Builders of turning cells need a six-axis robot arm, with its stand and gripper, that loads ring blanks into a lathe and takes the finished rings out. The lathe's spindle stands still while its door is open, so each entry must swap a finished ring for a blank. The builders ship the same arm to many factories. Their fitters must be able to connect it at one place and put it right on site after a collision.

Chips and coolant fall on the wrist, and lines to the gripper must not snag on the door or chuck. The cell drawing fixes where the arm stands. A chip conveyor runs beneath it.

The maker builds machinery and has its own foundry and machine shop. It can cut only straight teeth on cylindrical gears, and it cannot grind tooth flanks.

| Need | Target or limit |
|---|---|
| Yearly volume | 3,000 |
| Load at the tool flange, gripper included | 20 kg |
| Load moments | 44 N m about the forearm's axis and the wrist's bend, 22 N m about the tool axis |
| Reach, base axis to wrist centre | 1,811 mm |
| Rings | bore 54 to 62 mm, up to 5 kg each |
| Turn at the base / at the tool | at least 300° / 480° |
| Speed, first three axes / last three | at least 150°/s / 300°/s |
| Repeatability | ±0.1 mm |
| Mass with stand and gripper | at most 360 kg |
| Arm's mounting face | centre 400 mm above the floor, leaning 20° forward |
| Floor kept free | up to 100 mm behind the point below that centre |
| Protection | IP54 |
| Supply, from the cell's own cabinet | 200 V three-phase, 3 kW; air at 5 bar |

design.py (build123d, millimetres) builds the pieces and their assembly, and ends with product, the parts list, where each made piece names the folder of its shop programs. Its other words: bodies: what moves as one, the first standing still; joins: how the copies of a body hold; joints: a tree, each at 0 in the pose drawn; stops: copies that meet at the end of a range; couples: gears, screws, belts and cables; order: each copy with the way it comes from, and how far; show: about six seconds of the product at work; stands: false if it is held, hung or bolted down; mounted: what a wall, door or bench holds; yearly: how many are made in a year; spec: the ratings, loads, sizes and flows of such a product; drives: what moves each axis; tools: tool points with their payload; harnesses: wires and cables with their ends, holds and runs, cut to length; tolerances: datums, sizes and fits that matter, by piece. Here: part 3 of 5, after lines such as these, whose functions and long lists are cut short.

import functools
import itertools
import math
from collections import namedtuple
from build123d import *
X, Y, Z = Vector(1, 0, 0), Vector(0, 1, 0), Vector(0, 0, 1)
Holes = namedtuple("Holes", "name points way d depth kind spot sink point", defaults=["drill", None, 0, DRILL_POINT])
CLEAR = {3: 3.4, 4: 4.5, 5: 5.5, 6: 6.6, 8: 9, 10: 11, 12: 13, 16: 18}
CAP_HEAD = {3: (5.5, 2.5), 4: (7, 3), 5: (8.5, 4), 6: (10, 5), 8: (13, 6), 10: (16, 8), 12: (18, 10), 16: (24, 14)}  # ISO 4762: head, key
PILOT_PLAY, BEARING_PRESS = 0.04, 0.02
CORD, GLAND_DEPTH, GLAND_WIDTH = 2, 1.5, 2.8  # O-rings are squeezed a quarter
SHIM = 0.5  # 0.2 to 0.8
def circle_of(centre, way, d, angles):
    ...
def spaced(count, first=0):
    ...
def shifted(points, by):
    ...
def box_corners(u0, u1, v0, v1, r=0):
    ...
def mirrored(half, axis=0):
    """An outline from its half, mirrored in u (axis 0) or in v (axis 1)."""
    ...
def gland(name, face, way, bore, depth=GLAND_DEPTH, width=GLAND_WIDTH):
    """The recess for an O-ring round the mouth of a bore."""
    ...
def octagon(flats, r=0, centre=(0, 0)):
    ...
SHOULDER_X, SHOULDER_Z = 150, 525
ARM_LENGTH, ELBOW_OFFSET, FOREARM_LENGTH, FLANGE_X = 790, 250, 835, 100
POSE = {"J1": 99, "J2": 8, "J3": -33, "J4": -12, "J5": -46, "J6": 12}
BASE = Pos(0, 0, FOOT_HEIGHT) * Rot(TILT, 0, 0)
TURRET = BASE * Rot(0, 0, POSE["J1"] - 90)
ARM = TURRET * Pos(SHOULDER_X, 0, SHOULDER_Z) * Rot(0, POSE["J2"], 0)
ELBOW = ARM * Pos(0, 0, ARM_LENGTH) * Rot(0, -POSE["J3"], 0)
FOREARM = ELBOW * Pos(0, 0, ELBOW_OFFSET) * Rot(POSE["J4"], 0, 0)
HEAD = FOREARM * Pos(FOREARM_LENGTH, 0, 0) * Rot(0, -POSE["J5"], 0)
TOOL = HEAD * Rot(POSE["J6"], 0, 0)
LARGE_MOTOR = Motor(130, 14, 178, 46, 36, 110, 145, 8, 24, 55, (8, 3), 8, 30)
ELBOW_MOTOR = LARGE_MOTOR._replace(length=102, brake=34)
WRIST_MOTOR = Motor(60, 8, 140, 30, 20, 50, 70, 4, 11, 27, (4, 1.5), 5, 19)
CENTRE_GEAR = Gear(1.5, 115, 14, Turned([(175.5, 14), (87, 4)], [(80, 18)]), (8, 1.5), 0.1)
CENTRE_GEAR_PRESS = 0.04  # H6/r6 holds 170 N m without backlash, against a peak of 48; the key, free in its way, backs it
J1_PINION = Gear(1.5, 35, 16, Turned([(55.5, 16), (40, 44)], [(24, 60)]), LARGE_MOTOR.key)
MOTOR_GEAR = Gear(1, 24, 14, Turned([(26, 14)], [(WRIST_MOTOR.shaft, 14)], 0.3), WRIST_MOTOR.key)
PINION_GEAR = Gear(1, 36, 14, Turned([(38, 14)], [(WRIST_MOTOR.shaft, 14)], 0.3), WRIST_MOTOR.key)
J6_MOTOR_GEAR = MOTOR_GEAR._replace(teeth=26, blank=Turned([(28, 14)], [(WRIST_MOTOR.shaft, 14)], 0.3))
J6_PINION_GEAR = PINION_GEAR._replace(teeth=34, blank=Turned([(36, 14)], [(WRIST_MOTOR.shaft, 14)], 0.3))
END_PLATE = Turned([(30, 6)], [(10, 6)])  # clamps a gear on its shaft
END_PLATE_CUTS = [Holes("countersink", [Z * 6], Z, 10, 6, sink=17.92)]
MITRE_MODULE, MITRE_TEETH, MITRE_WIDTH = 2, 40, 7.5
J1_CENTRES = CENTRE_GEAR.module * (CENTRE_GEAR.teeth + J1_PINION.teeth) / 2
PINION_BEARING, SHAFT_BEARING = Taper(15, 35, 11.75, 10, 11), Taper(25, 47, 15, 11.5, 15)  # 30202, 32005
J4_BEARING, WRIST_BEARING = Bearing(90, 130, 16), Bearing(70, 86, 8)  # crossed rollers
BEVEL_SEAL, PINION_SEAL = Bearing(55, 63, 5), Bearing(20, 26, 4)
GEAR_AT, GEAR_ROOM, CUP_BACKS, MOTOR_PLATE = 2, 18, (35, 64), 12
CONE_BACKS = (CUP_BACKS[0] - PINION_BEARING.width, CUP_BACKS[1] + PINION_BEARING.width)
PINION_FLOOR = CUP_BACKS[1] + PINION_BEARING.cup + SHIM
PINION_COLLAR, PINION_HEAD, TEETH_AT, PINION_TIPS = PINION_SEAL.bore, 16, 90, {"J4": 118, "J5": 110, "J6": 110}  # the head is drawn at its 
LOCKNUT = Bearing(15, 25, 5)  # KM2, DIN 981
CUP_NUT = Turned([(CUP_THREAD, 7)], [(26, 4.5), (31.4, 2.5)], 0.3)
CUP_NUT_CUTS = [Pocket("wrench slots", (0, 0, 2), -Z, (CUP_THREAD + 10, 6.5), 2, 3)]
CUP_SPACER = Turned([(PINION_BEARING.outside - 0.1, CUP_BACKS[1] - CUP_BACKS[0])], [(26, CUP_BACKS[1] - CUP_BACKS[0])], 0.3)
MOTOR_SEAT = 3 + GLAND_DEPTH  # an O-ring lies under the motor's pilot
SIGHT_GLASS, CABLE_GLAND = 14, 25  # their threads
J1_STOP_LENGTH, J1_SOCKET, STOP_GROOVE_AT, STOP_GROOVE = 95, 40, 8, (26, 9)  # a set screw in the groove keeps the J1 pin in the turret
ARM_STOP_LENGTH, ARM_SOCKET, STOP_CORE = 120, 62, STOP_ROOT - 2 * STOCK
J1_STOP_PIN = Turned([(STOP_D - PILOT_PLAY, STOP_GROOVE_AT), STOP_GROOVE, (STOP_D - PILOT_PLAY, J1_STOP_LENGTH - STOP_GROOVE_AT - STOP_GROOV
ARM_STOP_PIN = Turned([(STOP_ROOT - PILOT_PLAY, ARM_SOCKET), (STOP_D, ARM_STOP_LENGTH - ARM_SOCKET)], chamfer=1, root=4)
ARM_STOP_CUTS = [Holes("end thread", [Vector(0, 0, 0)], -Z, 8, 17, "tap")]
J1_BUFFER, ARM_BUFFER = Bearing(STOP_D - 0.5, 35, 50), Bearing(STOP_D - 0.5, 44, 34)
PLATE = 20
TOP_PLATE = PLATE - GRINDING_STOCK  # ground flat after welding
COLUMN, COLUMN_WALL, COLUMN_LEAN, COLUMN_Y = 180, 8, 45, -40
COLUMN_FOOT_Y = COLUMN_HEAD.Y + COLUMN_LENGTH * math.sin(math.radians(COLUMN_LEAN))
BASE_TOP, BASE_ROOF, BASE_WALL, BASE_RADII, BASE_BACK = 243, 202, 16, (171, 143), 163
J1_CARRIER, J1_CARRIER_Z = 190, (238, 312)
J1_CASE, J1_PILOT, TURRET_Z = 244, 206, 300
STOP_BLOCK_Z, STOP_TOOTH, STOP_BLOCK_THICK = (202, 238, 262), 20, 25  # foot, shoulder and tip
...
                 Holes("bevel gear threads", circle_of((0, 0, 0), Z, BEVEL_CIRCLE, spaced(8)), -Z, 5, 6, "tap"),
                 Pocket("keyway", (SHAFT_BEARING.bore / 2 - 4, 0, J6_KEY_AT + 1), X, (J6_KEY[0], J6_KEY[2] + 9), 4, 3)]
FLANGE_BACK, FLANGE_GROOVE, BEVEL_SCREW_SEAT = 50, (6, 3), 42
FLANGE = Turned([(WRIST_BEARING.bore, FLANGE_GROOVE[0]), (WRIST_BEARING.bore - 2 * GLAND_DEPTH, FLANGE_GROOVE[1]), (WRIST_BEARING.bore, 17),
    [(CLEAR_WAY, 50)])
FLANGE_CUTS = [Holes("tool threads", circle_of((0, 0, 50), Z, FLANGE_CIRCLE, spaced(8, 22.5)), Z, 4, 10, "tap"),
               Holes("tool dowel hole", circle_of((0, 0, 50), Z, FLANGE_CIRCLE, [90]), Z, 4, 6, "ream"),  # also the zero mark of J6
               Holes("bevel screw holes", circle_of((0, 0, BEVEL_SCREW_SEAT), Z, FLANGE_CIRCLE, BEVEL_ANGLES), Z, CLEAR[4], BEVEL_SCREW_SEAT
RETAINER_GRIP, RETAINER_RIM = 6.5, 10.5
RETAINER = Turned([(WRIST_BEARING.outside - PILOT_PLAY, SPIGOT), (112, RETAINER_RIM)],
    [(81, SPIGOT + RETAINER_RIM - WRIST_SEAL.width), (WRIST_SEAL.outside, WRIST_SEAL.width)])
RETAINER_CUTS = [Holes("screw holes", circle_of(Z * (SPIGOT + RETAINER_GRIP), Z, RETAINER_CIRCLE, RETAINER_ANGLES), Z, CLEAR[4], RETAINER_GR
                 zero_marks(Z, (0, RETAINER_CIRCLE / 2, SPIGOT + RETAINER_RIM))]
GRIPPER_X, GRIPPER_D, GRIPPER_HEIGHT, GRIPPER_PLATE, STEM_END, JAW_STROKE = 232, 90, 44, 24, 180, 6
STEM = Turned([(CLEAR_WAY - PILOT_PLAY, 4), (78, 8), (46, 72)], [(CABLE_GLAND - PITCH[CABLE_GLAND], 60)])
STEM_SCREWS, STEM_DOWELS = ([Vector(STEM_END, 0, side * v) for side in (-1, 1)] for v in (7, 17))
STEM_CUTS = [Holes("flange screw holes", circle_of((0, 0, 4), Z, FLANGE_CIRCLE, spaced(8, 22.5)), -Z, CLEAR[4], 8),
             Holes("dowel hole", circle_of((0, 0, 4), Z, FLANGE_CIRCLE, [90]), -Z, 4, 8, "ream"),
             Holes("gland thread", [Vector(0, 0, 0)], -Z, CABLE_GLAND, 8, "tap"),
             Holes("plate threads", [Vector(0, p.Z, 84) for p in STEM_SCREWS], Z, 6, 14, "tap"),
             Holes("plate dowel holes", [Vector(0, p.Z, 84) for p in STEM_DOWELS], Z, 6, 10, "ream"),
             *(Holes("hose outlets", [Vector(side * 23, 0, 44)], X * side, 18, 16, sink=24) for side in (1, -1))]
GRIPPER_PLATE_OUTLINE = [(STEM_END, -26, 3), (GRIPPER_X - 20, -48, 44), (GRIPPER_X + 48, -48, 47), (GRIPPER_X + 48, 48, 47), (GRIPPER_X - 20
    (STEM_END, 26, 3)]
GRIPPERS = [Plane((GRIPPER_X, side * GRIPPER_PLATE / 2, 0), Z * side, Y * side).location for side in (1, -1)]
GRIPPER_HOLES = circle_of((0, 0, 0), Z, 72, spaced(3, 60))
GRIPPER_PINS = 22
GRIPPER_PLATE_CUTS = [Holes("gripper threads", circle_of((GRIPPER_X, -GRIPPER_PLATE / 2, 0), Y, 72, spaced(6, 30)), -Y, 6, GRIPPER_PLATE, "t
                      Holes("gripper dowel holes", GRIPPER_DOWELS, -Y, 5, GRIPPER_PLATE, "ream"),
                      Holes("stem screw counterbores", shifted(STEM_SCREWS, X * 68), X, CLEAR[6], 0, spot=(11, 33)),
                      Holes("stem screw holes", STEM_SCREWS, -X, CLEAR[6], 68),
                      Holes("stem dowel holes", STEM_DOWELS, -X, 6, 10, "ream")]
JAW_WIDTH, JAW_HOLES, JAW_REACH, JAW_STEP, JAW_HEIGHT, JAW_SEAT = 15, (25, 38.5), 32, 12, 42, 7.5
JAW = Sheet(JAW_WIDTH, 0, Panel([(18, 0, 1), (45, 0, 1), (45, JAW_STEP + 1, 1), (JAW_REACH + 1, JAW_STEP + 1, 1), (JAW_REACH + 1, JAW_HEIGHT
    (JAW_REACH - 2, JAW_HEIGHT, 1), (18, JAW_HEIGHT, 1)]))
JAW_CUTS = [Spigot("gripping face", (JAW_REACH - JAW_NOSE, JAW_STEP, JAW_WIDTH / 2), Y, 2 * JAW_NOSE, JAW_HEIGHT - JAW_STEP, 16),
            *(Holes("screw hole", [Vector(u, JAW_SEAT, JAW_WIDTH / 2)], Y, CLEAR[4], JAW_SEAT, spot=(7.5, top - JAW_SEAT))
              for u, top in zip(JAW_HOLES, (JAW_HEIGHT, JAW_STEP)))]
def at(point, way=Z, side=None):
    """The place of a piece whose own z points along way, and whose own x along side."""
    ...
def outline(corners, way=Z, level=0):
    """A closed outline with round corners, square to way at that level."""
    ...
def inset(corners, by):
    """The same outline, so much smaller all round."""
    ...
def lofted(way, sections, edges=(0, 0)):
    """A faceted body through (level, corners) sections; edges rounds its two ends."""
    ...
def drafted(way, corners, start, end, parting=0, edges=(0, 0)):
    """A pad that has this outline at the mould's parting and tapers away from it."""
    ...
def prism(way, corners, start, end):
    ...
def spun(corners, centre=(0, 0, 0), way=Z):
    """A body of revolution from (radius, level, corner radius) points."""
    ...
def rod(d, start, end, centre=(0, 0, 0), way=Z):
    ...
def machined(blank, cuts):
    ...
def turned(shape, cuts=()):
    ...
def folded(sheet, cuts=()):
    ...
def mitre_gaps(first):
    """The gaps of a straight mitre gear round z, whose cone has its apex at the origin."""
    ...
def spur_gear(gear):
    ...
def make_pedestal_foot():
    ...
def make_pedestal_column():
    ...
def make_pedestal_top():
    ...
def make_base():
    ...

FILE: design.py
# ================================================================ sheet metal
def make_connector_plate():
    return folded(CONNECTOR_PLATE, CONNECTOR_PLATE_CUTS)


def make_strain_relief():
    return folded(STRAIN_RELIEF)


def make_tie_bracket():
    return folded(TIE_BRACKET)

def make_trunk_bracket():
    return folded(TRUNK_BRACKET)


def make_forearm_bracket():
    return folded(FOREARM_BRACKET, FOREARM_BRACKET_CUTS)


def make_cable_guard():
    return folded(CABLE_GUARD)


def make_exit_bracket():
    return folded(EXIT_BRACKET)


def make_arm_cover():
    return folded(ARM_COVER)


def make_j4_motor_cover():
    return folded(J4_COVER)


def make_back_plate():
    return folded(BACK_PLATE)


def make_valve_bracket():
    return folded(VALVE_BRACKET)


def make_jaw():
    return folded(JAW, JAW_CUTS)


# ================================================================ gaskets
def make_connector_gasket():
    return folded(CONNECTOR_GASKET)


def make_tube_cap():
    return folded(TUBE_CAP)


def make_guard_flap():
    return folded(GUARD_FLAP)


def make_j4_gasket():
    return folded(J4_GASKET)


def make_wrist_gasket():
    return folded(WRIST_GASKET)


def make_bay_gasket():
    return folded(BAY_GASKET)


def make_bay_end_gasket():
    return folded(END_GASKET)


# ================================================================ gears
def make_centre_gear():
    return spur_gear(CENTRE_GEAR)


def make_j1_pinion():
    return spur_gear(J1_PINION)


def make_motor_gear():
    return spur_gear(MOTOR_GEAR)


def make_pinion_gear():
    return spur_gear(PINION_GEAR)


def make_j6_motor_gear():
    return spur_gear(J6_MOTOR_GEAR)


def make_j6_pinion_gear():
    return spur_gear(J6_PINION_GEAR)


# ================================================================ turned pieces
def make_cable_tube():
    return turned(CABLE_TUBE)


def make_j1_stop_pin():
    return turned(J1_STOP_PIN)


def make_arm_stop_pin():
    return turned(ARM_STOP_PIN, ARM_STOP_CUTS)


def buffer(size):
    with BuildPart() as piece:
        with BuildSketch():
            Circle(size.outside / 2)
            Circle(size.bore / 2, mode=Mode.SUBTRACT)
        extrude(amount=size.width)
    return piece.part


def make_j1_buffer():
    return buffer(J1_BUFFER)


def make_arm_buffer():
    return buffer(ARM_BUFFER)


def make_cup_nut():
    return turned(CUP_NUT, CUP_NUT_CUTS)


def make_cup_spacer():
    return turned(CUP_SPACER)


def make_spindle_liner():
    return turned(SPINDLE_LINER, SPINDLE_LINER_CUTS)


def make_guide_ring():
    return turned(GUIDE_RING, GUIDE_RING_CUTS)


def make_guide_bush():
    return turned(GUIDE_BUSH, GUIDE_BUSH_CUTS)


def make_j4_spindle():
    return turned(J4_SPINDLE, J4_SPINDLE_CUTS)


def make_j4_gear_lid():
    return turned(J4_LID, J4_LID_CUTS)


def make_shaft_end_plate():
    return turned(END_PLATE, END_PLATE_CUTS)


def make_j6_spacer():
    return turned(J6_SPACER)


def make_j4_clamp_ring():
    return turned(J4_CLAMP, J4_CLAMP_CUTS)


def make_j5_hub():
    return turned(J5_HUB, J5_HUB_CUTS)


def make_j5_clamp_ring():
    return turned(J5_CLAMP, J5_CLAMP_CUTS)


def make_j6_shaft():
    return turned(J6_SHAFT, J6_SHAFT_CUTS)


def make_j6_retainer():
    return turned(RETAINER, RETAINER_CUTS)


def make_tool_flange():
    return turned(FLANGE, FLANGE_CUTS)


def make_gripper_stem():
    return turned(STEM, STEM_CUTS)


# ================================================================ milled pieces
J4_PLATE_BLANK = (Z, J4_PLATE, NECK_Z - MOTOR_PLATE, NECK_Z)
WRIST_PLATE_BLANK = (X, WRIST_PLATE, FOREARM_X[1], WRIST_FACE)
GRIPPER_PLATE_BLANK = (Y, GRIPPER_PLATE_OUTLINE, -GRIPPER_PLATE / 2, GRIPPER_PLATE / 2)
WRIST_COVER_BLANK = (Z, octagon(WRIST_FLATS, 22), -SPIGOT, WRIST_COVER_THICK)
STOP_BLOCK_BLANK = (Y, STOP_BLOCK, BASE_BACK, BASE_BACK + STOP_BLOCK_THICK)


def plate(way, corners, start, end):
    with BuildPart() as blank:
        extrude(Face(outline(corners, way, start)), end - start, dir=way)
    return blank.part


def make_j4_motor_plate():
    return machined(plate(*J4_PLATE_BLANK), J4_PLATE_CUTS)


def make_wrist_motor_plate():
    return machined(plate(*WRIST_PLATE_BLANK), WRIST_PLATE_CUTS)


def make_gripper_plate():
    return machined(plate(*GRIPPER_PLATE_BLANK), GRIPPER_PLATE_CUTS)


def make_wrist_cover():
    return machined(plate(*WRIST_COVER_BLANK), WRIST_COVER_CUTS)


def make_stop_block():
    return machined(plate(*STOP_BLOCK_BLANK), STOP_BLOCK_CUTS)


# ================================================================ bought: servo motors, with the flange at z = 0, the shaft toward +z and the sockets toward +x
def tube(bore, outside, start, end):
    return spun([(bore / 2, start), (outside / 2, start), (outside / 2, end), (bore / 2, end)])


def ring_groove(pilot, level):
    return tube(pilot - 2 * GLAND_DEPTH, pilot + 1, level - GLAND_WIDTH / 2, level + GLAND_WIDTH / 2)


def stepped(steps, start=0):
    wall, z = [], start
    for d, length in steps:
        wall += [(d / 2, z), (d / 2, z + length)]
        z += length
    return spun([(0, start), *wall, (0, z)])


def key(shaft, size, start, end):
    return prism(Z, box_corners(shaft / 2 - 1.5, shaft / 2 + size[1], 0.02 - size[0] / 2, size[0] / 2 - 0.02), start, end)


def motor_sockets(motor):
    """Middles of the power socket and of the encoder socket."""
    return [Vector((motor.side + motor.socket) / 2, side * (motor.socket / 2 + 0.5), motor.socket / 2 + 2 - motor.length) for side in (1, -1)]


def stator(motor):
    half, back, pilot = motor.side / 2, motor.brake - motor.length, motor.side // 20
    with BuildPart() as piece:
        add(prism(Z, box_corners(-half, half, -half, half, motor.screw), -motor.flange, 0))
        add(prism(Z, octagon(motor.side - 0.4, 3), back, -motor.flange))
        add(rod(motor.pilot - PILOT_PLAY, 0, pilot))
        if motor.side > 100:
            add(ring_groove(motor.pilot, 3), mode=Mode.SUBTRACT)
        add(rod(motor.side * 0.52, back + 8, -motor.flange), mode=Mode.SUBTRACT)
        add(rod(motor.shaft + 6.06, back, pilot), mode=Mode.SUBTRACT)
        add([rod(CLEAR[motor.screw], -motor.flange, 0, p) for p in circle_of((0, 0, 0), Z, motor.pitch_circle, spaced(4, 45))], mode=Mode.SUBTRACT)
    return piece.part


def rotor_cuts(motor):
    return [Holes("end thread", [Z * motor.reach], Z, motor.end_screw, 2.5 * motor.end_screw, "tap")]


def rotor(motor):
    shoulder = 9 if motor.side > 100 else MOTOR_PLATE + GEAR_AT
    with BuildPart() as piece:
        add(rod(motor.shaft + 6, -motor.length - 4, shoulder))
        add(rod(motor.side * 0.5, motor.brake - motor.length + 8.1, -motor.flange - 0.1))  # magnets
        add(rod(motor.side * 0.6, motor.brake / 2 - motor.length - 2, motor.brake / 2 - motor.length + 2))  # brake disc
        add(rod(motor.side * 0.4, -motor.length - 6, -motor.length - 4))  # code disc
        add(rod(motor.shaft, shoulder, motor.reach))
        add(key(motor.shaft, motor.key, shoulder + 1, motor.reach - 1))
    return machined(piece.part, rotor_cuts(motor))


def brake(motor):
    back, middle, half = -motor.length, motor.brake / 2 - motor.length, motor.socket / 2
    with BuildPart() as piece:
        add(prism(Z, octagon(motor.side, 3), back, back + motor.brake))
        add([prism(Z, [(p.X - half - 6, p.Y - half, 0), (p.X + half, p.Y - half, half - 1), (p.X + half, p.Y + half, half - 1),
            (p.X - half - 6, p.Y + half, 0)], p.Z - half, p.Z + half) for p in motor_sockets(motor)])
        add(rod(motor.shaft + 8, back, back + motor.brake), mode=Mode.SUBTRACT)
        add(rod(motor.side * 0.62, middle - 2.2, middle + 2.2), mode=Mode.SUBTRACT)
    return piece.part


def encoder(motor):
    back, rim, small = -motor.length, motor.cap * 0.2, motor.side * 0.62
    with BuildPart() as piece:
        add(lofted(Z, [(back - 2 * rim, octagon(motor.side * 0.8, 3)), (back - rim, octagon(motor.side, 3)), (back, octagon(motor.side, 3))]))
        add(lofted(Z, [(back - motor.cap, octagon(small - 5, 5)), (back - 2 * rim, octagon(small, 5))], (2, 0)))
        add(prism(Z, octagon(small + 6, 5), back - 2.5 * rim, back - rim))  # flange of the encoder's cap
        for p in circle_of((0, 0, 0), Z, small + 2, spaced(4, 45)):  # posts for its screws
            add(rod(motor.screw + 3, back - 3.8 * rim, back - rim, p))
            add(rod(motor.screw - 1, back - motor.cap, back - 3.2 * rim, p), mode=Mode.SUBTRACT)
        add(prism(Z, octagon(small * 0.76, 4), back - motor.cap, back - motor.cap + 0.8), mode=Mode.SUBTRACT)  # sunk panel
        add(rod(motor.side * 0.46, back - motor.cap + 4, back), mode=Mode.SUBTRACT)
    return piece.part


# ================================================================ bought: reducers and gear sets
SHOULDER = Vector(SHOULDER_X, 0, SHOULDER_Z)
J1_CASE_CUTS = [Holes("turret threads", [Vector(p.X, p.Y, TURRET_Z) for p in TURRET_SCREWS], Z, 10, 22, "tap")]
J2_PORTS, J2_BORE = [Vector(p.X, J2_CARRIER_Y[1], p.Z) for p in HUB_PLUGS], 26
J2_CARRIER_CUTS = [Holes("arm threads", shifted(HUB_SCREWS, Y * (J2_CARRIER_Y[1] - HUB_FLOOR)), -Y, 12, 24, "tap"),
                   Holes("dowel hole", [HUB_DOWEL], -Y, 12, 14, "ream"),
                   Holes("grease ways", J2_PORTS[1:], -Y, 8, 90), *(gland("port", p, -Y, bore, width=CORD) for p, bore in zip(J2_PORTS, (J2_BORE, CLEAR[8], CLEAR[8])))]
PINION_CUTS = [Holes("end thread", [Z * (GEAR_AT + 1)], -Z, WRIST_MOTOR.end_screw, 12, "tap")]


def make_j1_carrier():
    low, high, r = *J1_CARRIER_Z, (J1_CARRIER - PILOT_PLAY) / 2
    body = spun([(33, low), (r, low), (r, 262), (r + 4, 262), (r + 4, 288), (r, 288), (r, high), (44.05, high), (44.05, 291.9), (33, 291.9)])
    return machined(body - ring_groove(J1_CARRIER, low + 2.5), [Holes("screw holes", shifted(J1_CARRIER_SCREWS, Z * 60), Z, CLEAR[12], 60, spot=(20, 15)),
        Holes("grease ways", circle_of(Z * low, Z, GREASE_CIRCLE, spaced(3, 70)), -Z, GREASE_WAY, high - low)])


def make_j1_case():
    r, pilot, low = J1_CARRIER / 2 + 0.05, (J1_PILOT - PILOT_PLAY) / 2, BASE_TOP + 3
    body = spun([(r, low), (J1_CASE / 2, low, 2), (J1_CASE / 2, TURRET_Z), (pilot, TURRET_Z), (pilot, TURRET_Z + 8, 1), (r, TURRET_Z + 8), (r, 288.05),
        (r + 4, 288.05), (r + 4, 261.95), (r, 261.95)])
    return machined(body - ring_groove(J1_PILOT, TURRET_Z + 3), J1_CASE_CUTS)


def make_j1_input():
    seat = (CENTRE_GEAR.blank.inside[0][0] + CENTRE_GEAR_PRESS) / 2
    with BuildPart() as piece:
        add(spun([(33.5, 292), (44, 292), (44, CENTRE_GEAR_Z), (seat, CENTRE_GEAR_Z), (seat, GEAR_CASE_Z), (40, GEAR_CASE_Z), (40, GEAR_CASE_Z + 10),
            (33.5, GEAR_CASE_Z + 10)]))
        add(key(80, CENTRE_GEAR.key, CENTRE_GEAR_Z + 1, GEAR_CASE_Z - 1))
    return piece.part


def reducer_case(flange, pilot, carrier, face, levels, screws, screw):
    (back, rim, front), r, body = levels, carrier / 2 + 0.05, (pilot - PILOT_PLAY) / 2
    case = spun([(r, back), (body, back, 1), (body, face), (flange / 2, face), (flange / 2, rim, 1), (body, rim),
                 (body, front, 1), (r, front), (r, front + 9.95), (r + 3, front + 9.95), (r + 3, face - 1.95), (r, face - 1.95)], way=Y)
    return machined(case - at((0, 0, 0), Y) * ring_groove(pilot, face + 3), [Holes("screw holes", screws, Y, CLEAR[screw], face - rim)])


def reducer_carrier(d, bore, face, case_levels, levels):
    r, race = (d - PILOT_PLAY) / 2, case_levels[2] + 10
    return spun([(bore / 2, levels[0]), (r, levels[0]), (r, face - 2), (r + 3, face - 2), (r + 3, race), (r, race), (r, levels[1], 1),
        (bore / 2, levels[1])], way=Y)


def make_j2_case():
    return reducer_case(J2_FLANGE, J2_PILOT, J2_CARRIER, SHOULDER_FACE, J2_CASE_Y, shifted(J2_CASE_SCREWS, -SHOULDER), 8)


def make_j2_carrier():
    return machined(reducer_carrier(J2_CARRIER, J2_BORE, SHOULDER_FACE, J2_CASE_Y, J2_CARRIER_Y), J2_CARRIER_CUTS)


def make_j3_case():
    return reducer_case(J3_FLANGE, J3_PILOT, J3_CARRIER, ELBOW_FACE, J3_CASE_Y, J3_CASE_SCREWS, 6)


def make_j3_carrier():
    return machined(reducer_carrier(J3_CARRIER, 39, ELBOW_FACE, J3_CASE_Y, J3_CARRIER_Y) - at((0, 0, 0), Y) * ring_groove(J3_CARRIER, J3_CARRIER_Y[1] + 4), [
        Holes("screw holes", shifted(J3_CARRIER_SCREWS, Y * 60 - Z * ARM_LENGTH), Y, CLEAR[10], 60, spot=(17.5, 15)),
        Holes("grease way", [Vector(0, J3_CARRIER_Y[1], TOP_PLUGS[1].Z - ARM_LENGTH)], -Y, 6, 75)])


def input_gear():
    with BuildPart() as piece:
        add(stepped([(38, 53), (24, 38)], 9))
        add(stepped([(LARGE_MOTOR.shaft + 0.02, 47), (CLEAR[8], 44)], 9), mode=Mode.SUBTRACT)
        add(prism(Z, box_corners(0, 15.3, -4, 4), 9, 56), mode=Mode.SUBTRACT)
    return piece.part


def hypoid_pinion(axis):
    """Its collar runs out into the head on a long taper. The front cone is pressed on, the rear one slides."""
    shaft, journal, seat = WRIST_MOTOR.shaft / 2, PINION_BEARING.bore / 2, (PINION_BEARING.bore + BEARING_PRESS) / 2
    shoulder, front, collar = GEAR_AT + PINION_GEAR.width, CONE_BACKS[1], PINION_COLLAR / 2
    with BuildPart() as piece:
        add(spun([(0, GEAR_AT + 1), (shaft, GEAR_AT + 1), (shaft, shoulder), (journal, shoulder), (journal, CUP_BACKS[1] - 2), (seat, CUP_BACKS[1]), (seat, front, 0.6),
                  (collar, front), (collar, TEETH_AT - 7), (PINION_HEAD / 2, TEETH_AT - 2, 12), (PINION_HEAD / 2, PINION_TIPS[axis], 1), (0, PINION_TIPS[axis])]))
        add(key(WRIST_MOTOR.shaft, WRIST_MOTOR.key, 4, 15))
    return machined(piece.part, PINION_CUTS)


def make_j4_ring_gear():
    teeth, web, rim = J4_PINION_AT.X + PINION_HEAD / 2 + 0.1, J4_SPINDLE_X - J4_RING_WEB, J4_BEARING_X - SHIM
    with BuildPart() as piece:
        add(spun([(30.5, web), (52, web), (54, teeth), (74, teeth), (74, 212), (52, 214), (52, rim), (45.02, rim, 0.5), (45.02, J4_SPINDLE_X),
                  (30.5, J4_SPINDLE_X)], way=X))
        add([Rot(a, 0, 0) * prism(X, box_corners(20, SPINDLE_CIRCLE / 2 + 7, -7, 7, 6.5), web, J4_SPINDLE_X) for a in spaced(8)], mode=Mode.SUBTRACT)
    return machined(piece.part, [Holes("screw holes", J4_RING_SCREWS, -X, CLEAR[6], J4_RING_WEB)])


def make_j5_ring_gear():
    teeth, seat = J5_PINION_Y + PINION_HEAD / 2 + 0.1, J5_BEARING_Y - WRIST_BEARING.width - SHIM
    body = spun([(24, -84), (35.02, -84), (35.02, seat), (37.5, seat), (37.5, -84), (53, -84), (53, teeth), (39, teeth), (37, -92),
        (24, -92)], way=Y)
    return machined(body, [Holes("screw holes", circle_of((0, -89, 0), Y, J5_RING_CIRCLE, spaced(8)), -Y, CLEAR[5], 5, spot=(9, 6))])


J6_RING_PLAY, PULLER_CIRCLE = 0.02, 60  # H6/g5: the ground bore only centres the gear; key and end plate hold it
J6_RING_CUTS = [Holes("puller threads", circle_of(Y * J6_RING_BACK, Y, PULLER_CIRCLE, spaced(4, 45)), -Y, 6, 6, "tap")]

def make_j6_ring_gear():
    """It lies outboard of the pinions, with its teeth turned inward. It slides on by hand, as often as the mesh is shimmed, and the end plate clamps it;
    the threads in its web take a puller if it has stuck in service."""
    teeth, bore, hub, web = J6_PINION_Y - PINION_HEAD / 2 - 0.1, (SHAFT_BEARING.bore + J6_RING_PLAY) / 2, -84 - SHIM, J6_RING_BACK + 6
    with BuildPart() as piece:
        add(spun([(bore, hub, 0.5), (18, hub), (21, hub - 3), (21, web, 3), (37, web), (39, teeth), (53, teeth), (53, J6_RING_BACK), (15.5, J6_RING_BACK),
                  (15.5, web), (bore, web)], way=Y))
        add(prism(Y, box_corners(0, 15.8, -J6_KEY[0] / 2, J6_KEY[0] / 2), web, hub), mode=Mode.SUBTRACT)
    return machined(piece.part, J6_RING_CUTS)


def mitre_rim():
    """(radius, level) round a mitre gear's teeth, from the root of their toe over their tips, which are turned off at both ends."""
    cone = MITRE_MODULE * MITRE_TEETH / math.sqrt(2)
    toe = (cone - MITRE_WIDTH) * math.sqrt(2)  # radius and level add up to this on the toe's face
    return [(31, BEVEL_FACE + 0.5), (33, toe - 33), (toe - BEVEL_FACE, BEVEL_FACE), (36.5, BEVEL_FACE), (41, 38.2), (41, 39), (38, 42)]


def make_driving_bevel():
    with BuildPart() as piece:
        add(spun([(0, BEVEL_FACE), (30, BEVEL_FACE), *mitre_rim(), (36, 45), (28, 45), (28, -J6_SHAFT_Y), (0, -J6_SHAFT_Y)]))
        add(mitre_gaps(0), mode=Mode.SUBTRACT)
    return machined(piece.part, [Holes("screw holes", circle_of(Z * BEVEL_FACE, Z, BEVEL_CIRCLE, spaced(8)), -Z, CLEAR[5], 6, sink=11.2)])


DRIVEN_BEVEL_CUTS = [Holes("flange threads", circle_of(Z * FLANGE_BACK, Z, FLANGE_CIRCLE, BEVEL_ANGLES), Z, 4, 8, "tap")]


def make_driven_bevel():
    """Its hub is hardened and ground for the lip seal, and rounded where the hoses bend over it."""
    seat, end, bore, land = HEAD_X[1] - WRIST_BEARING.width - SHIM, FLANGE_BACK, CLEAR_WAY / 2, BEVEL_SEAL.bore / 2
    with BuildPart() as piece:
        add(spun([(bore, HEAD_X[0], 1.4), (land, HEAD_X[0], 1), (land, BEVEL_FACE + 0.5), *mitre_rim(), (37.5, 44), (37.5, seat), (35.7, seat), (35.02, seat - 1.5),
                  (35.02, end), (bore, end)]))
        add(mitre_gaps(180 / MITRE_TEETH), mode=Mode.SUBTRACT)
    return machined(piece.part, DRIVEN_BEVEL_CUTS)


# ================================================================ bought: bearings, seals and small parts
def inner_ring(bearing):
    r, race, width = bearing.bore / 2, bearing.bore / 2 + 0.16 * (bearing.outside - bearing.bore), bearing.width
    return spun([(r, 0), (race, 0), (race, width / 2 - 1), (race - 1, width / 2), (race, width / 2 + 1), (race, width), (r, width)])


def outer_ring(bearing):
    """The outer ring with the rolling elements and their shields."""
    low, high, r = (bearing.bore / 2 + share * (bearing.outside - bearing.bore) / 2 for share in (0.32, 0.7, 1))
    return spun([(low + 0.03, 0.3), (high, 0.3), (high, 0), (r, 0), (r, bearing.width), (high, bearing.width), (high, bearing.width - 0.3),
        (low + 0.03, bearing.width - 0.3),
                 (low + 0.03, bearing.width / 2 + 1), (low - 0.97, bearing.width / 2), (low + 0.03, bearing.width / 2 - 1)])


def raceway(bearing, z):
    return bearing.outside / 2 - 4 + z * math.tan(math.radians(13))


def bearing_cup(bearing):
    """With its back on z = 0."""
    r = bearing.outside / 2
    return spun([(raceway(bearing, 0), 0), (r, 0), (r, bearing.cup), (raceway(bearing, bearing.cup), bearing.cup)])


def bearing_cone(bearing):
    """With its rollers and cage."""
    r, face, rib = bearing.bore / 2, bearing.width - bearing.cone, bearing.cup - 0.5
    return spun([(r, face), (r + 2.5, face), (r + 2.5, 2), (raceway(bearing, 2) - 0.01, 2), (raceway(bearing, rib) - 0.01, rib), (r + 4.5, rib),
                 (r + 4.5, bearing.width), (r, bearing.width, 0.7)])


def shaft_seal(seal):
    """As sold: its rubber is larger than the seat, and its lip smaller than the shaft."""
    lip, r, width, wall = seal.bore / 2 - 0.3, seal.outside / 2 + 0.12, seal.width, min((seal.outside - seal.bore) / 7.5, 2)
    return spun([(lip, wall), (lip + wall, 0.5), (lip + wall + 0.5, width - wall), (r - wall, width - wall), (r - wall, 0), (r, 0), (r, width), (lip + wall / 2, width)])


def o_ring(bore):
    return Solid.make_torus((bore + CORD) / 2, CORD / 2)


def diamond_pin(pin):
    """Its round shank, p6, lies under z = 0. The head, f7, has a tapered tip, and four flats that leave its lands toward y."""
    shank, head, land = (pin.d + pin.fit) / 2, (pin.d - pin.fit) / 2, pin.land / 2
    crest = math.sqrt(head ** 2 - land ** 2)
    relief = mirrored([(0.7 * head, 0, 0), (land, crest, 0), (land, pin.d, 0), (pin.d, pin.d, 0)], 1)
    with BuildPart() as piece:
        add(spun([(0, -pin.shank), (shank - 0.3, -pin.shank), (shank, 1 - pin.shank), (shank, 0), (head, 0), (head, pin.head - 1.5),
                  (head - 0.6, pin.head), (0, pin.head)]))
        add([Rot(0, 0, a) * prism(Z, relief, 0, pin.head) for a in spaced(2)], mode=Mode.SUBTRACT)
    return piece.part


def make_locknut():
    with BuildPart() as piece:
        add(tube(LOCKNUT.bore, LOCKNUT.outside, -LOCKNUT.width, 0))
        with PolarLocations(LOCKNUT.outside / 2, 4):
            Box(4, 4, 3 * LOCKNUT.width, mode=Mode.SUBTRACT)
    return piece.part


def make_sight_glass():
    with BuildPart() as piece:
        add(rod(SIGHT_GLASS, -7, 0))
        with BuildSketch():
            RegularPolygon(9, 6, major_radius=False)
        extrude(amount=5)
        add(rod(11, 4, 5), mode=Mode.SUBTRACT)
    return piece.part


def make_taper_plug():
    with BuildPart() as piece:
        add(rod(TAPER_PLUG, -10, 0))
        with BuildSketch():
            RegularPolygon(3.5, 6, major_radius=False)
        extrude(amount=-5, mode=Mode.SUBTRACT)
    return piece.part


def make_cable_gland():
    """Its rubber insert has a hole for each line; they are drawn as one"""
    with BuildPart() as piece:
        add(spun([(0, -8), (CABLE_GLAND / 2, -8), (CABLE_GLAND / 2, 27, 4), (0, 27)]))
        with BuildSketch(Plane.XY, Plane.XY.offset(13)):
            RegularPolygon(14.5, 6, major_radius=False)
        extrude(amount=6.5)
        add(stepped([(20, 20), (13, 15)], -8), mode=Mode.SUBTRACT)
    return piece.part


@functools.cache
def screw(standard):
    kind, size = standard.split(" M")
    d, length = map(int, size.split("x"))
    head, socket = CAP_HEAD[d]
    tip = [(0, -length), (0.4 * d, -length), (d / 2, 0.1 * d - length)]
    top, socket, wall = {"ISO4762": (d, socket, [(d / 2, 0), (head / 2, 0), (head / 2, 0.9 * d), (head / 2 - 0.1 * d, d)]),
                         "ISO7380": (0.55 * d, 0.62 * d, [(d / 2, 0), (0.9 * d, 0), (0.9 * d, 0.15 * d), (0.45 * d, 0.55 * d)]),
                         "ISO4026": (0, 0.5 * d, [(d / 2, 0)]),
                         "ISO10642": (0, 0.62 * d, [(d / 2, -0.62 * d), (1.12 * d, 0)])}[kind]
    with BuildPart() as piece:
        add(spun(tip + wall + [(0, top)]))
        with BuildSketch(Plane.XY.offset(top)):
            RegularPolygon(socket / 2, 6, major_radius=False)
        extrude(amount=-0.45 * d, mode=Mode.SUBTRACT)
    return piece.part


def make_core_plug():
    r = CORE_HOLE / 2
    ribs = [p for z in (-10, -5.5) for p in ((r - 1, z), (r + 1, z + 2), (r + 1, z + 3), (r - 1, z + 3))]  # take up the cast hole's scatter
    return spun([(0, 0), (r - 4, 0), (r - 4, -10), *ribs, (r - 1, 0), (r + 3, 0), (r + 2, 1.5), (0, 1.5)])


def make_j6_key():
    width, height, length = J6_KEY
    return plate(Z, box_corners(-width / 2, width / 2, -length / 2, length / 2), 0, height)


def make_eye_bolt():
    """DIN 580 M10"""
    with BuildPart() as piece:
        add(spun([(0, -17), (5, -17), (5, 0), (12.5, 0), (12.5, 3), (6, 9), (0, 9)]))
        with Locations((0, 0, 23.5)):
            Torus(17.5, 4.6, rotation=(90, 0, 0))
    return piece.part


def make_connector_housing():
    with BuildPart() as piece:
        add(prism(Z, box_corners(-71.5, 71.5, -22.5, 22.5, 4), 0, 4))
        add(prism(Z, box_corners(-60, 60, -21.5, 21.5, 5), 4, 28))
        add([prism(Y, [(side * 34, 12, 4), (side * 58, 12, 4), (side * 58, 38, 4), (side * 46, 38, 4)], -25, 25) for side in (1, -1)])  # locking levers
        add(prism(Z, box_corners(-54, 54, -17, 17, 2), 0, 40), mode=Mode.SUBTRACT)
        add([rod(CLEAR[4], 0, 4, Vector(p) - Vector(SOCKET_AT)) for p in SOCKET_HOLES], mode=Mode.SUBTRACT)
    return piece.part


def make_connector_insert():
    return prism(Z, box_corners(-54, 54, -17, 17, 2), -14, 26)


def make_battery_box():
    with BuildPart() as piece:
        add(prism(Z, inset(BATTERY_WELL, 0.5), -BATTERY_DEPTH, 0))
        add(prism(Z, box_corners(-43, 43, -33, 33, 6), 0, 4))
        add(drafted(Z, BATTERY_WELL, 4, 10, edges=(0, 2)))  # lid
        add(rod(14, 10, 13))  # its thumb screw
        add([rod(CLEAR[4], 0, 4, Vector(p) - Vector(BATTERY_AT)) for p in BATTERY_HOLES], mode=Mode.SUBTRACT)
    return piece.part


def make_air_inlet():
    return stepped([(14, 20), (19, 5), (13, 12)], -20) - stepped([(6, 15), (4.5, 7), (6, 15)], -20)


def make_push_in_fitting():
    return stepped([(5, 4), (9, 13), (7, 1.5), (9, 1.5)], -4) - stepped([(2.5, 10), (4, 10)], -4)


VALVE_FLOOR, VALVE_TOP = ROOF_Z + VALVE_BRACKET.thickness, 190
REGULATOR_INLET, NODE_SOCKET = Vector(66, -30, 136), Vector(-37, 100, 147)
VALVE_ROW = (-8, 10, 28, 64, 82)
VALVE_PORTS = [Vector(u, v, VALVE_TOP) for v in VALVE_ROW for u in (-8, 14)]
VALVE_CUTS = [Holes("ports", VALVE_PORTS, Z, 5, 5, "tap"), Holes("screw holes", shifted(VALVE_SCREWS, Z * 30), Z, CLEAR[5], 28)]


def make_valve_manifold():
    with BuildPart() as piece:
        add(prism(Z, box_corners(-22, 54, -34, 94, 2), VALVE_FLOOR, ROOF_Z + 30))
        add([prism(Y, [(-20, 140, 0), (52, 140, 0), (52, 204, 3), (28, 204, 3), (28, VALVE_TOP, 0), (-20, VALVE_TOP, 2)], v - 8, v + 8) for v in VALVE_ROW])
    return machined(piece.part, VALVE_CUTS)


def make_valve_node():
    return lofted(Y, [(level, box_corners(-53, -22, VALVE_FLOOR, 173, 3)) for level in (-76, 100)], (2, 2))


def make_regulator():
    with BuildPart() as piece:
        add(prism(Z, box_corners(22, 58, -70, -34, 3), VALVE_FLOOR, 152))
        add(prism(Z, box_corners(25, 59, -72, -36, 4), 152, 200))
        add(rod(30, 200, 208, (46, -52, 0)))
        add(prism(Z, box_corners(34, 74, -68, -38, 4), 208, 236))  # pressure switch
        add(rod(20, -78, -72, (42, 0, 174), Y))  # gauge
        add([rod(13, -28, 0, REGULATOR_INLET, Y), rod(11, -10, 0, REGULATOR_INLET - Y * 21, X)])  # inlet elbow
        add(rod(4, -22, 0, REGULATOR_INLET, Y), mode=Mode.SUBTRACT)
    return piece.part


GRIPPER_PORTS = [Vector(u, 2 - GRIPPER_D / 2, 20) for u in (-6, 6)]
# The jaw switch looks through the wall of one slide at the slider's steel foot, which covers it when the jaws are open and leaves it as they shut
SLIDER_FOOT, SWITCH_GAP, SWITCH_DEPTH, SWITCH_LENGTH = 16, 0.8, 5, 10
SWITCH_AT = Vector(39, -(SLIDER_FOOT / 2 + SWITCH_GAP + SWITCH_DEPTH), 34.5)
SWITCH_CUTS = [Holes("switch thread", [SWITCH_AT], -Y, 5, SWITCH_DEPTH, "tap", (8, 14))]  # M5 x 0.5
GRIPPER_CUTS = [Holes("ports", GRIPPER_PORTS, -Y, 5, 5, "tap"), Holes("screw holes", shifted(GRIPPER_HOLES, Z * 36), Z, CLEAR[6], 36, spot=(11, 9)),
                Holes("dowel holes", [X * GRIPPER_PINS, -X * GRIPPER_PINS], -Z, 5.02, 8, "ream")]
SLIDER_CUTS = [Holes("jaw threads", [Vector(u, 0, GRIPPER_HEIGHT + 1) for u in JAW_HOLES], Z, 4, 8.5, "tap")]


def slider(start, play):
    foot = SLIDER_FOOT / 2 + play
    return prism(X, mirrored([(foot, 32 - play, 0), (foot, 37 + play, 0), (5 + play, 37 + play, 0), (5 + play, GRIPPER_HEIGHT + 1, 0)]), start, 43)


def make_gripper_body():
    r = GRIPPER_D / 2
    with BuildPart() as piece:
        add(spun([(0, 0), (r, 0, 1), (r, 8), (r - 1.5, 8), (r - 1.5, 11), (r, 11), (r, GRIPPER_HEIGHT, 1), (0, GRIPPER_HEIGHT)]))
        add(prism(Z, box_corners(-20, 20, -50, 2 - r), 11, 30), mode=Mode.SUBTRACT)
        add([Rot(0, 0, a) * slider(20 - JAW_STROKE, 0.03) for a in spaced(3)], mode=Mode.SUBTRACT)
    return machined(piece.part, GRIPPER_CUTS + SWITCH_CUTS)


def make_gripper_slider():
    return machined(slider(20, 0), SLIDER_CUTS)


# ================================================================ places
def spur_pair(frame, pinion, motor, way, gear=PINION_GEAR):
    """Places of a wrist motor's rotor and of its hypoid pinion, turned so that their gears mesh."""
    line = (pinion - motor - way * MOTOR_PLATE).normalized()
    return frame * at(motor, way, line), frame * at(pinion, way, line) * Rot(0, 0, 180 / gear.teeth)


PANEL = BASE * at((0, BASE_BACK + GASKET_STOP.width, PANEL_Z), Y, -X)
PANEL_FACE = PANEL * Pos(0, 0, PANEL_THICK)
J1_INPUT = TURRET * Rot(0, 0, J1_MOTOR_ANGLE)
LARGE_MOTORS = [TURRET * at(J1_MOTOR_AT, -Z, Y), TURRET * at(J2_MOTOR_AT, -Y, -Z)]
J3_MOTOR = ELBOW * at(J3_MOTOR_AT, -Y, -Z)
SMALL_MOTORS = [ELBOW * at(J4_MOTOR_AT, Z, Y), *(FOREARM * at(m, X, -Y) for m in WRIST_MOTORS)]
LARGE_ROTORS = [J1_INPUT * at((J1_CENTRES, 0, J1_PAD_Z), -Z), LARGE_MOTORS[1]]
SMALL_ROTORS, PINIONS = zip(spur_pair(ELBOW, J4_PINION_AT, J4_MOTOR_AT, Z), *(spur_pair(FOREARM, p, m, X, gear)
    for p, m, gear in zip(WRIST_PINIONS, WRIST_MOTORS, (PINION_GEAR, J6_PINION_GEAR))))
J4_AXIS = ELBOW * at((0, 0, ELBOW_OFFSET), X)
J5_AXIS = FOREARM * at((FOREARM_LENGTH, 0, 0), -Y)
J6_AXIS = HEAD * at((0, 0, 0), X)
TURN_OVER = Rot(180, 0, 0)
WRIST_BEARINGS = [J5_AXIS * Pos(0, 0, -J5_BEARING_Y), J6_AXIS * Pos(0, 0, HEAD_X[1] - WRIST_BEARING.width)]
PINION_BEARINGS = [place * back for place in PINIONS for back in (Pos(0, 0, CUP_BACKS[0]) * TURN_OVER, Pos(0, 0, CUP_BACKS[1]))]
CROSS_SHAFT = HEAD * Rot(0, POSE["J6"], 0)  # turned so that the mitre gears mesh
SHAFT_BEARINGS = [HEAD * at(Y * (J5_HUB_Y - SHAFT_BEARING.width), Y), HEAD * at(Y * (J5_HUB_Y - SHAFT_BEARING.width - HUB_SHOULDER), -Y)]
WRIST_COVER = J5_AXIS * Pos(0, 0, -WRIST_OUTER)
TRUNK_BRACKET_AT = TURRET * Pos(TURRET_TIE) * Rot(0, 0, TIE_ANGLE + 90)
FOREARM_BRACKET_AT = FOREARM * at((ROOF_SCREWS[0].X, ROOF_SCREWS[0].Y, HOSE_HALF), -Z, Y)
TIE_BRACKETS = [TURRET * at(J1_FEED_TIE, -X, -Y), ELBOW * at(FRONT_TIE, X, -Y), ELBOW * Pos(NECK_TIE - Z * 2),
                J4_AXIS * Pos(0, HOSE_TIE, GEARBOX_X[0] + 2) * TURN_OVER, TURRET * at(J2_FEED_TIE, X, Y)]
CABLE_GLANDS = [FOREARM * at(BAY_GLAND, -Y), TOOL * at(X * (FLANGE_X - 4), -X)]
STOPS = [TURRET * at(J1_STOP + Z * J1_SOCKET, -Z), *(ARM * at(mouth - Y * ARM_SOCKET, Y) for mouth in (J2_STOP, J3_STOP))]
EARTHS = {"turret": TURRET * at(TURRET_EARTH, Z, -Y), "arm": ARM * at(ARM_EARTH, -Y, -Z), "elbow": ELBOW * at(ELBOW_EARTH, -Z, Y),
    "forearm": FOREARM * at(FOREARM_EARTH, -Y, X), "base": BASE * at(BASE_EARTH, Y, -Z)}
JAWS = [TOOL * gripper * Rot(0, 0, a) for gripper in GRIPPERS for a in spaced(3)]


def heads(frame, points, way, grip=0):
    """Places of screws that pass through so much before they reach these points."""
    return [frame * at(Vector(p) + way * grip, way) for p in points]


FITTINGS = heads(ELBOW, VALVE_PORTS, Z) + [place for gripper in GRIPPERS for place in heads(TOOL * gripper, GRIPPER_PORTS, -Y)]
SWITCHES = [TOOL * gripper * at(SWITCH_AT, -Y) for gripper in GRIPPERS]
# name: standard, body (or one for each screw), places. Cap screws are of class 12.9, the others of 10.9.
SCREWS = {
    "Foot screw": ("ISO4762 M16x45", "base", heads(BASE, FOOT_SCREWS, Z, FOOT_WASHER)),
    "J1 carrier screw": ("ISO4762 M12x80", "base", heads(BASE, J1_CARRIER_SCREWS, Z, 60)),
    "J1 stop screw": ("ISO4026 M8x12", "turret", heads(TURRET, [(J1_STOP.X, J1_STOP.Y, J1_STOP_SCREW.Z)], X, STOP_GROOVE[0] / 2 + 12)),
    "J2 stop screw": ("ISO4762 M8x50", "arm", heads(ARM, [J2_STOP_SCREW], -Y)),
    "J3 stop screw": ("ISO4762 M8x20", "arm", heads(ARM, [J3_STOP_SCREW], -Y)),
    "Stop block screw": ("ISO4762 M12x45", "base", heads(BASE, BLOCK_SCREWS, Y, STOP_BLOCK_THICK)),
    "Connector plate screw": ("ISO4762 M6x14", "base", heads(PANEL_FACE, PANEL_HOLES, Z)),
    "Connector screw": ("ISO4762 M4x8", "base", heads(PANEL_FACE, SOCKET_HOLES + BATTERY_HOLES, Z, 4)),
    "Strain relief screw": ("ISO4762 M4x6", "base", heads(PANEL, RELIEF_HOLES, -Z, 2)),
    "Earth screw": ("ISO4762 M4x6", "base", heads(PANEL, [EARTH_AT], -Z, 0.5)),
    "Cell earth screw": ("ISO4762 M6x8", "base", heads(PANEL_FACE, [CELL_EARTH_AT], Z, 0.7)),
    "Link earth screw": ("ISO4762 M4x8", list(EARTHS), [place * Pos(0, 0, 0.5) for place in EARTHS.values()]),
    "Tie bracket screw": ("ISO4762 M6x12", ["turret", "elbow", "elbow", "elbow", "turret", "turret"],
        [*(place * (TURN_OVER if n in (3, 4) else Pos(0, 0, 2)) for n, place in enumerate(TIE_BRACKETS, 1)), TRUNK_BRACKET_AT * Pos(0, 0, 3)]),
    "Forearm bracket screw": ("ISO10642 M5x10", "forearm", heads(FOREARM, ROOF_SCREWS, Z)),
    "Turret screw": ("ISO4762 M10x60", "turret", heads(TURRET, TURRET_SCREWS, Z)),
    "J1 motor screw": ("ISO4762 M8x30", "turret", heads(TURRET, J1_MOTOR_SCREWS, Z, LARGE_MOTOR.flange)),
    "J2 motor screw": ("ISO4762 M8x30", "turret", heads(TURRET, J2_MOTOR_SCREWS, Y, LARGE_MOTOR.flange)),
    "J2 case screw": ("ISO4762 M8x30", "turret", heads(TURRET, J2_CASE_SCREWS, -Y, SHOULDER_FACE - J2_CASE_Y[1])),
    "Guard screw": ("ISO4762 M6x12", "turret", heads(TURRET, GUARD_SCREWS, -X, 2)),
    "Exit bracket screw": ("ISO7380 M6x12", "turret", heads(TURRET, EXIT_SCREWS, Z, 2)),
    "J1 pinion screw": ("ISO10642 M8x35", "J1 rotor", heads(LARGE_ROTORS[0], [(0, 0, 75)], Z)),
    "Input gear screw": ("ISO4762 M8x60", ["J2 rotor", "J3 rotor"], [place * Pos(0, 0, 100) for place in (LARGE_ROTORS[1], J3_MOTOR)]),
    "Hub screw": ("ISO4762 M12x45", "arm", heads(ARM, HUB_SCREWS, -Y, HUB_WASHER.width)),
    "Arm grease plug": ("ISO4762 M8x10", "arm", heads(ARM, HUB_PLUGS + TOP_PLUGS, -Y, 1)),
    "Turret grease plug": ("ISO7380 M8x10", "turret", heads(TURRET, TURRET_PLUGS, -Y, 1) + heads(TURRET, [J1_INLET], Y, 1)),
    "Cross way plug": ("ISO4026 M6x6", "turret", heads(TURRET, [J2_CROSS_WAY], -X, -2)),
    "Arm cover screw": ("ISO4762 M8x16", "arm", heads(ARM, ARM_COVER_SCREWS, -Y, 2)),
    "J3 carrier screw": ("ISO4762 M10x80", "arm", heads(ARM, J3_CARRIER_SCREWS, Y, 60)),
    "J3 case screw": ("ISO4762 M6x25", "elbow", heads(ELBOW, J3_CASE_SCREWS, -Y, ELBOW_FACE - J3_CASE_Y[1])),
    "J3 motor screw": ("ISO4762 M8x30", "elbow", heads(ELBOW, J3_MOTOR_SCREWS, Y, ELBOW_MOTOR.flange)),
    "J4 clamp screw": ("ISO10642 M5x16", "elbow", heads(ELBOW, J4_CLAMP_SCREWS, -X, 6)),
    "J4 lid screw": ("ISO4762 M4x12", "elbow", heads(ELBOW, J4_LID_SCREWS, -X, 4)),
    "J4 plate screw": ("ISO4762 M6x25", "elbow", heads(ELBOW, J4_PLATE_SCREWS, -Z, MOTOR_PLATE)),
    "J4 motor screw": ("ISO4762 M4x14", "elbow", heads(ELBOW, J4_MOTOR_SCREWS, -Z, WRIST_MOTOR.flange)),
    "J4 cover screw": ("ISO4762 M5x10", "elbow", heads(ELBOW, J4_COVER_SCREWS[0], -Y, 2) + heads(ELBOW, J4_COVER_SCREWS[1], Y, 2)),
    "Back plate screw": ("ISO7380 M4x10", "elbow", heads(ELBOW, BACK_SCREWS, -X, 2)),
    "Guide ring screw": ("ISO7380 M4x10", "elbow", heads(ELBOW, GUIDE_SCREWS, X)),
    "Valve bracket screw": ("ISO7380 M8x16", "elbow", heads(ELBOW, VALVE_BRACKET_SCREWS, -Y, 3)),
    "Valve screw": ("ISO4762 M5x40", "elbow", heads(ELBOW, VALVE_SCREWS, Z, 30)),
    "Motor gear screw": ("ISO7380 M5x12", ["J4 rotor", "J5 rotor", "J6 rotor"], [place * Pos(0, 0, 30) for place in SMALL_ROTORS]),
    "Pinion gear screw": ("ISO7380 M5x12", ["J4 pinion", "J5 pinion", "J6 pinion"], [place * Pos(0, 0, GEAR_AT - 2) * TURN_OVER for place in PINIONS]),
    "J4 ring screw": ("ISO4762 M6x20", "forearm", heads(FOREARM, J4_RING_SCREWS, -X)),
    "Spindle screw": ("ISO4762 M8x65", "forearm", heads(FOREARM, SPINDLE_SCREWS, -X, FOREARM_X[0] - J4_SPINDLE_X)),
    "Forearm cover screw": ("ISO4762 M5x16", "forearm", heads(FOREARM, BAY_SCREWS, -Y, 7)),
    "Wrist motor screw": ("ISO4762 M4x14", "forearm", heads(FOREARM, WRIST_MOTOR_SCREWS, -X, WRIST_MOTOR.flange)),
    "Wrist screw": ("ISO4762 M6x40", "forearm", heads(FOREARM, WRIST_SCREWS, X, MOTOR_PLATE + WRIST_FLANGE)),
    "J5 clamp screw": ("ISO10642 M4x12", "forearm", heads(FOREARM, J5_CLAMP_SCREWS, -Y, J5_CLAMP_THICK)),
    "Wrist cover screw": ("ISO10642 M4x14", "forearm", heads(FOREARM, WRIST_COVER_SCREWS, -Y, WRIST_COVER_THICK)),
    "Oil plug": ("ISO7380 M8x8", 2 * ["forearm"] + 2 * ["elbow"],
        heads(WRIST_COVER, WRIST_PLUGS, Z, 1) + heads(ELBOW, [J4_FILL], Z, 1) + heads(ELBOW, [J4_DRAIN], X, 1)),
    "J5 hub screw": ("ISO10642 M5x16", "head", heads(HEAD, J5_HUB_SCREWS, -Y, 7)),
    "J5 ring screw": ("ISO4762 M5x16", "head", heads(HEAD, circle_of((0, -89, 0), Y, J5_RING_CIRCLE, spaced(8)), -Y)),

    "Retainer screw": ("ISO4762 M4x16", "head", heads(HEAD, RETAINER_SCREWS, X, RETAINER_GRIP)),
    "J6 ring screw": ("ISO10642 M8x20", "J6 shaft", heads(CROSS_SHAFT, [Y * J6_RING_BACK], -Y)),
    "Driving bevel screw": ("ISO10642 M5x10", "J6 shaft", heads(CROSS_SHAFT, circle_of(-Y * BEVEL_FACE, Y, BEVEL_CIRCLE, spaced(8)), Y)),
    "Driven bevel screw": ("ISO4762 M4x50", "flange", heads(TOOL, circle_of(X * FLANGE_BACK, X, FLANGE_CIRCLE, BEVEL_ANGLES), X, BEVEL_SCREW_SEAT)),
    "Tool screw": ("ISO4762 M4x16", "flange", heads(TOOL, circle_of((FLANGE_X, 0, 0), X, FLANGE_CIRCLE, spaced(8, 22.5)), X, 8)),
    "Stem screw": ("ISO4762 M6x80", "flange", heads(TOOL, STEM_SCREWS, X, 68)),
    "Gripper screw": ("ISO4762 M6x50", "flange", [place for gripper in GRIPPERS for place in heads(TOOL * gripper, GRIPPER_HOLES, Z, 36)]),
    "Jaw screw": ("ISO4762 M4x16", [f"jaw {k // 2 + 1}" for k in range(12)], [jaw * Pos(u, 0, GRIPPER_HEIGHT + 1 + JAW_SEAT) for jaw in JAWS for u in JAW_HOLES]),
}
ON_PILOT, IN_RECESS = -2 * GLAND_DEPTH, -GLAND_DEPTH / 2
STRETCH = 0.02  # a ring on a pilot is bought this much smaller than its groove
ON_PILOTS = ("Motor", "J1 carrier", "J1", "J2", "J3 carrier", "J3", "Bevel")
# name: bore as fitted, body, places
O_RINGS = {
    "Motor O-ring": (LARGE_MOTOR.pilot + ON_PILOT, ["turret", "turret", "elbow"], [place * Pos(0, 0, 3) for place in (*LARGE_MOTORS, J3_MOTOR)]),
    "J1 carrier O-ring": (J1_CARRIER + ON_PILOT, "base", heads(BASE, [Z * J1_CARRIER_Z[0]], Z, 2.5)),
    "J1 O-ring": (J1_PILOT + ON_PILOT, "turret", heads(TURRET, [Z * TURRET_Z], Z, 3)),
    "J2 O-ring": (J2_PILOT + ON_PILOT, "turret", heads(TURRET, [SHOULDER + Y * SHOULDER_FACE], Y, 3)),
    "Hub O-ring": (J2_BORE, "arm", heads(ARM, J2_PORTS[:1], -Y, IN_RECESS)),
    "Port O-ring": (CLEAR[8], 2 * ["arm"] + 8 * ["forearm"], heads(ARM, J2_PORTS[1:], -Y, IN_RECESS) + heads(FOREARM, SPINDLE_SCREWS, X, IN_RECESS)),
    "J3 carrier O-ring": (J3_CARRIER + ON_PILOT, "arm", heads(ARM, [(0, J3_CARRIER_Y[1], ARM_LENGTH)], Y, 4)),
    "J3 O-ring": (J3_PILOT + ON_PILOT, "elbow", heads(ELBOW, [Y * ELBOW_FACE], Y, 3)),
    "Lid O-ring": (J4_ROOM, "elbow", heads(J4_AXIS, [Z * J4_LID_X], -Z, IN_RECESS)),
    "Wrist motor O-ring": (WRIST_MOTOR.pilot - 2 * CORD, ["elbow", "forearm", "forearm"],
        [place * Pos(0, 0, MOTOR_SEAT + IN_RECESS) for place in SMALL_MOTORS]),
    "Cover O-ring": (WRIST_ROOM, "forearm", heads(J5_AXIS, [-Z * WRIST_OUTER], Z, IN_RECESS)),
    "Head O-ring": (WRIST_BEARING.outside, "head", heads(HEAD, [Y * HEAD_FACE], -Y, IN_RECESS) + heads(HEAD, [HEAD_FRONT], X, IN_RECESS)),
    "Bevel O-ring": (WRIST_BEARING.bore + ON_PILOT, "flange", heads(TOOL, [X * FLANGE_BACK], X, FLANGE_GROOVE[0] + FLANGE_GROOVE[1] / 2)),
}


def under(thickness, *names):
    """Bodies and places of the washers under the heads of these screws."""
    rows = [SCREWS[name] for name in names]
    return [body for row in rows for body in carriers(row)], [place * Pos(0, 0, -thickness) for row in rows for place in row[2]]


def carriers(row):
    _, body, places = row
    return [body] * len(places) if isinstance(body, str) else body


# name: (kind, bore, outside, thickness), body, places
FLAT_RINGS = {
    "Pinion shim": (("shim ring", 31, 34.8, SHIM), ["elbow", "forearm", "forearm"], [place * Pos(0, 0, PINION_FLOOR - SHIM) for place in PINIONS]),
    "J4 shim": (("shim ring", 118, 129.8, SHIM), "elbow", heads(J4_AXIS, [Z * (J4_BEARING_X + J4_BEARING.width), Z * J4_CLAMP_X], Z)),
    "J4 inner shim": (("shim ring", 90.1, 102, SHIM), "forearm", heads(FOREARM, [X * J4_CLAMP_X], X)),
    "Wrist shim": (("shim ring", 81, 85.8, SHIM), 2 * ["forearm", "head"],
        [place * side for side in (TURN_OVER, Pos(0, 0, WRIST_BEARING.width)) for place in WRIST_BEARINGS]),
    "Wrist inner shim": (("shim ring", 70.1, 75, SHIM), ["head", "flange"], [WRIST_BEARINGS[0] * Pos(0, 0, WRIST_BEARING.width), WRIST_BEARINGS[1] * TURN_OVER]),
    "Shaft shim": (("shim ring DIN 988", 25, 35, SHIM), "J6 shaft",
        [SHAFT_BEARINGS[0] * TURN_OVER, *(place * Pos(0, 0, SHAFT_BEARING.width) for place in SHAFT_BEARINGS)]),
    "Foot washer": (("hardened washer EN 14399-6", 17, 30, FOOT_WASHER), *under(FOOT_WASHER, "Foot screw")),
    "Hub washer": (("hardened small washer JIS B 1256", *HUB_WASHER), *under(HUB_WASHER.width, "Hub screw")),
    "Gasket stop": (("washer ISO 7092", *GASKET_STOP), *under(PANEL_THICK + GASKET_STOP.width, "Connector plate screw")),
    "Cell earth washer": (("serrated lock washer DIN 6798 A", 6.4, 11, 0.7), *under(0.7, "Cell earth screw")),
    "Grease plug seal": (("bonded seal M8", 8.7, 14, 1), *under(1, "Arm grease plug", "Turret grease plug")),
    "Oil plug seal": (("bonded seal M8", 8.7, 14, 1), *under(1, "Oil plug")),
    "Earth lock washer": (("serrated lock washer DIN 6798 A", 4.3, 8, 0.5), *under(0.5, "Earth screw", "Link earth screw")),
    "Gear washer": (("thick washer DIN 7349", 5.3, 15, 2), *under(2, "Motor gear screw", "Pinion gear screw")),
}
SMALL_PARTS = {**SCREWS, **O_RINGS, **FLAT_RINGS}


def o_rings(name):
    bore, _, places = O_RINGS[name]
    return copies(o_ring(bore), places)


def flat_rings(name):
    (_, bore, outside, thickness), _, places = FLAT_RINGS[name]
    return copies(tube(bore, outside, 0, thickness), places)


def screws(name):
    standard, _, places = SCREWS[name]
    return copies(screw(standard), places)


def copies(piece, places, by=Location()):
    return [place * by * piece for place in places]


if __name__ == "__main__":
    assembly = Compound(children=[
        Pos(0, COLUMN_FOOT_Y, 0) * make_pedestal_foot(),  # Pedestal foot-1
        Pos(0, COLUMN_FOOT_Y, PLATE) * Rot(COLUMN_LEAN, 0, 0) * make_pedestal_column(),  # Pedestal column-1
        BASE * Pos(0, 0, -TOP_PLATE) * make_pedestal_top(),  # Pedestal top-1
        *copies(stepped([(12.01, 24)]), heads(BASE, FOOT_DOWELS, Z, -12)),  # Foot dowel
        BASE * make_base(),  # Base-1
        BASE * Pos(0, 0, J1_CARRIER_Z[0] - COLLAR_RECESS - CABLE_TUBE.outside[0][1]) * make_cable_tube(),  # Cable tube-1
        STOPS[0] * make_j1_stop_pin(),  # J1 stop pin-1
        *copies(make_arm_stop_pin(), STOPS[1:]),  # Arm stop pin
        STOPS[0] * Pos(0, 0, J1_STOP_LENGTH - J1_BUFFER.width) * make_j1_buffer(),  # J1 buffer-1
        *copies(make_arm_buffer(), STOPS[1:], Pos(0, 0, ARM_STOP_LENGTH - ARM_BUFFER.width)),  # Arm buffer
        BASE * make_stop_block(),  # Stop block-1
        *copies(stepped([(12.01, 50)]), heads(BASE, BLOCK_DOWELS, Y, -26)),  # Stop block dowel
        *copies(make_tie_bracket(), TIE_BRACKETS),  # Tie bracket
        BASE * at(BASE_OUTLET - X * 2, X) * make_taper_plug(),  # Base grease plug-1
        PANEL * Pos(0, 0, -GASKET_STOP.width) * make_connector_gasket(),  # Connector gasket-1
        PANEL * make_connector_plate(),  # Connector plate-1
        PANEL * TURN_OVER * make_strain_relief(),  # Strain relief-1
        PANEL_FACE * Pos(*SOCKET_AT) * make_connector_housing(),  # Connector housing-1
        PANEL_FACE * Pos(*SOCKET_AT) * make_connector_insert(),  # Connector insert-1
        PANEL_FACE * Pos(*BATTERY_AT) * make_battery_box(),  # Battery box-1
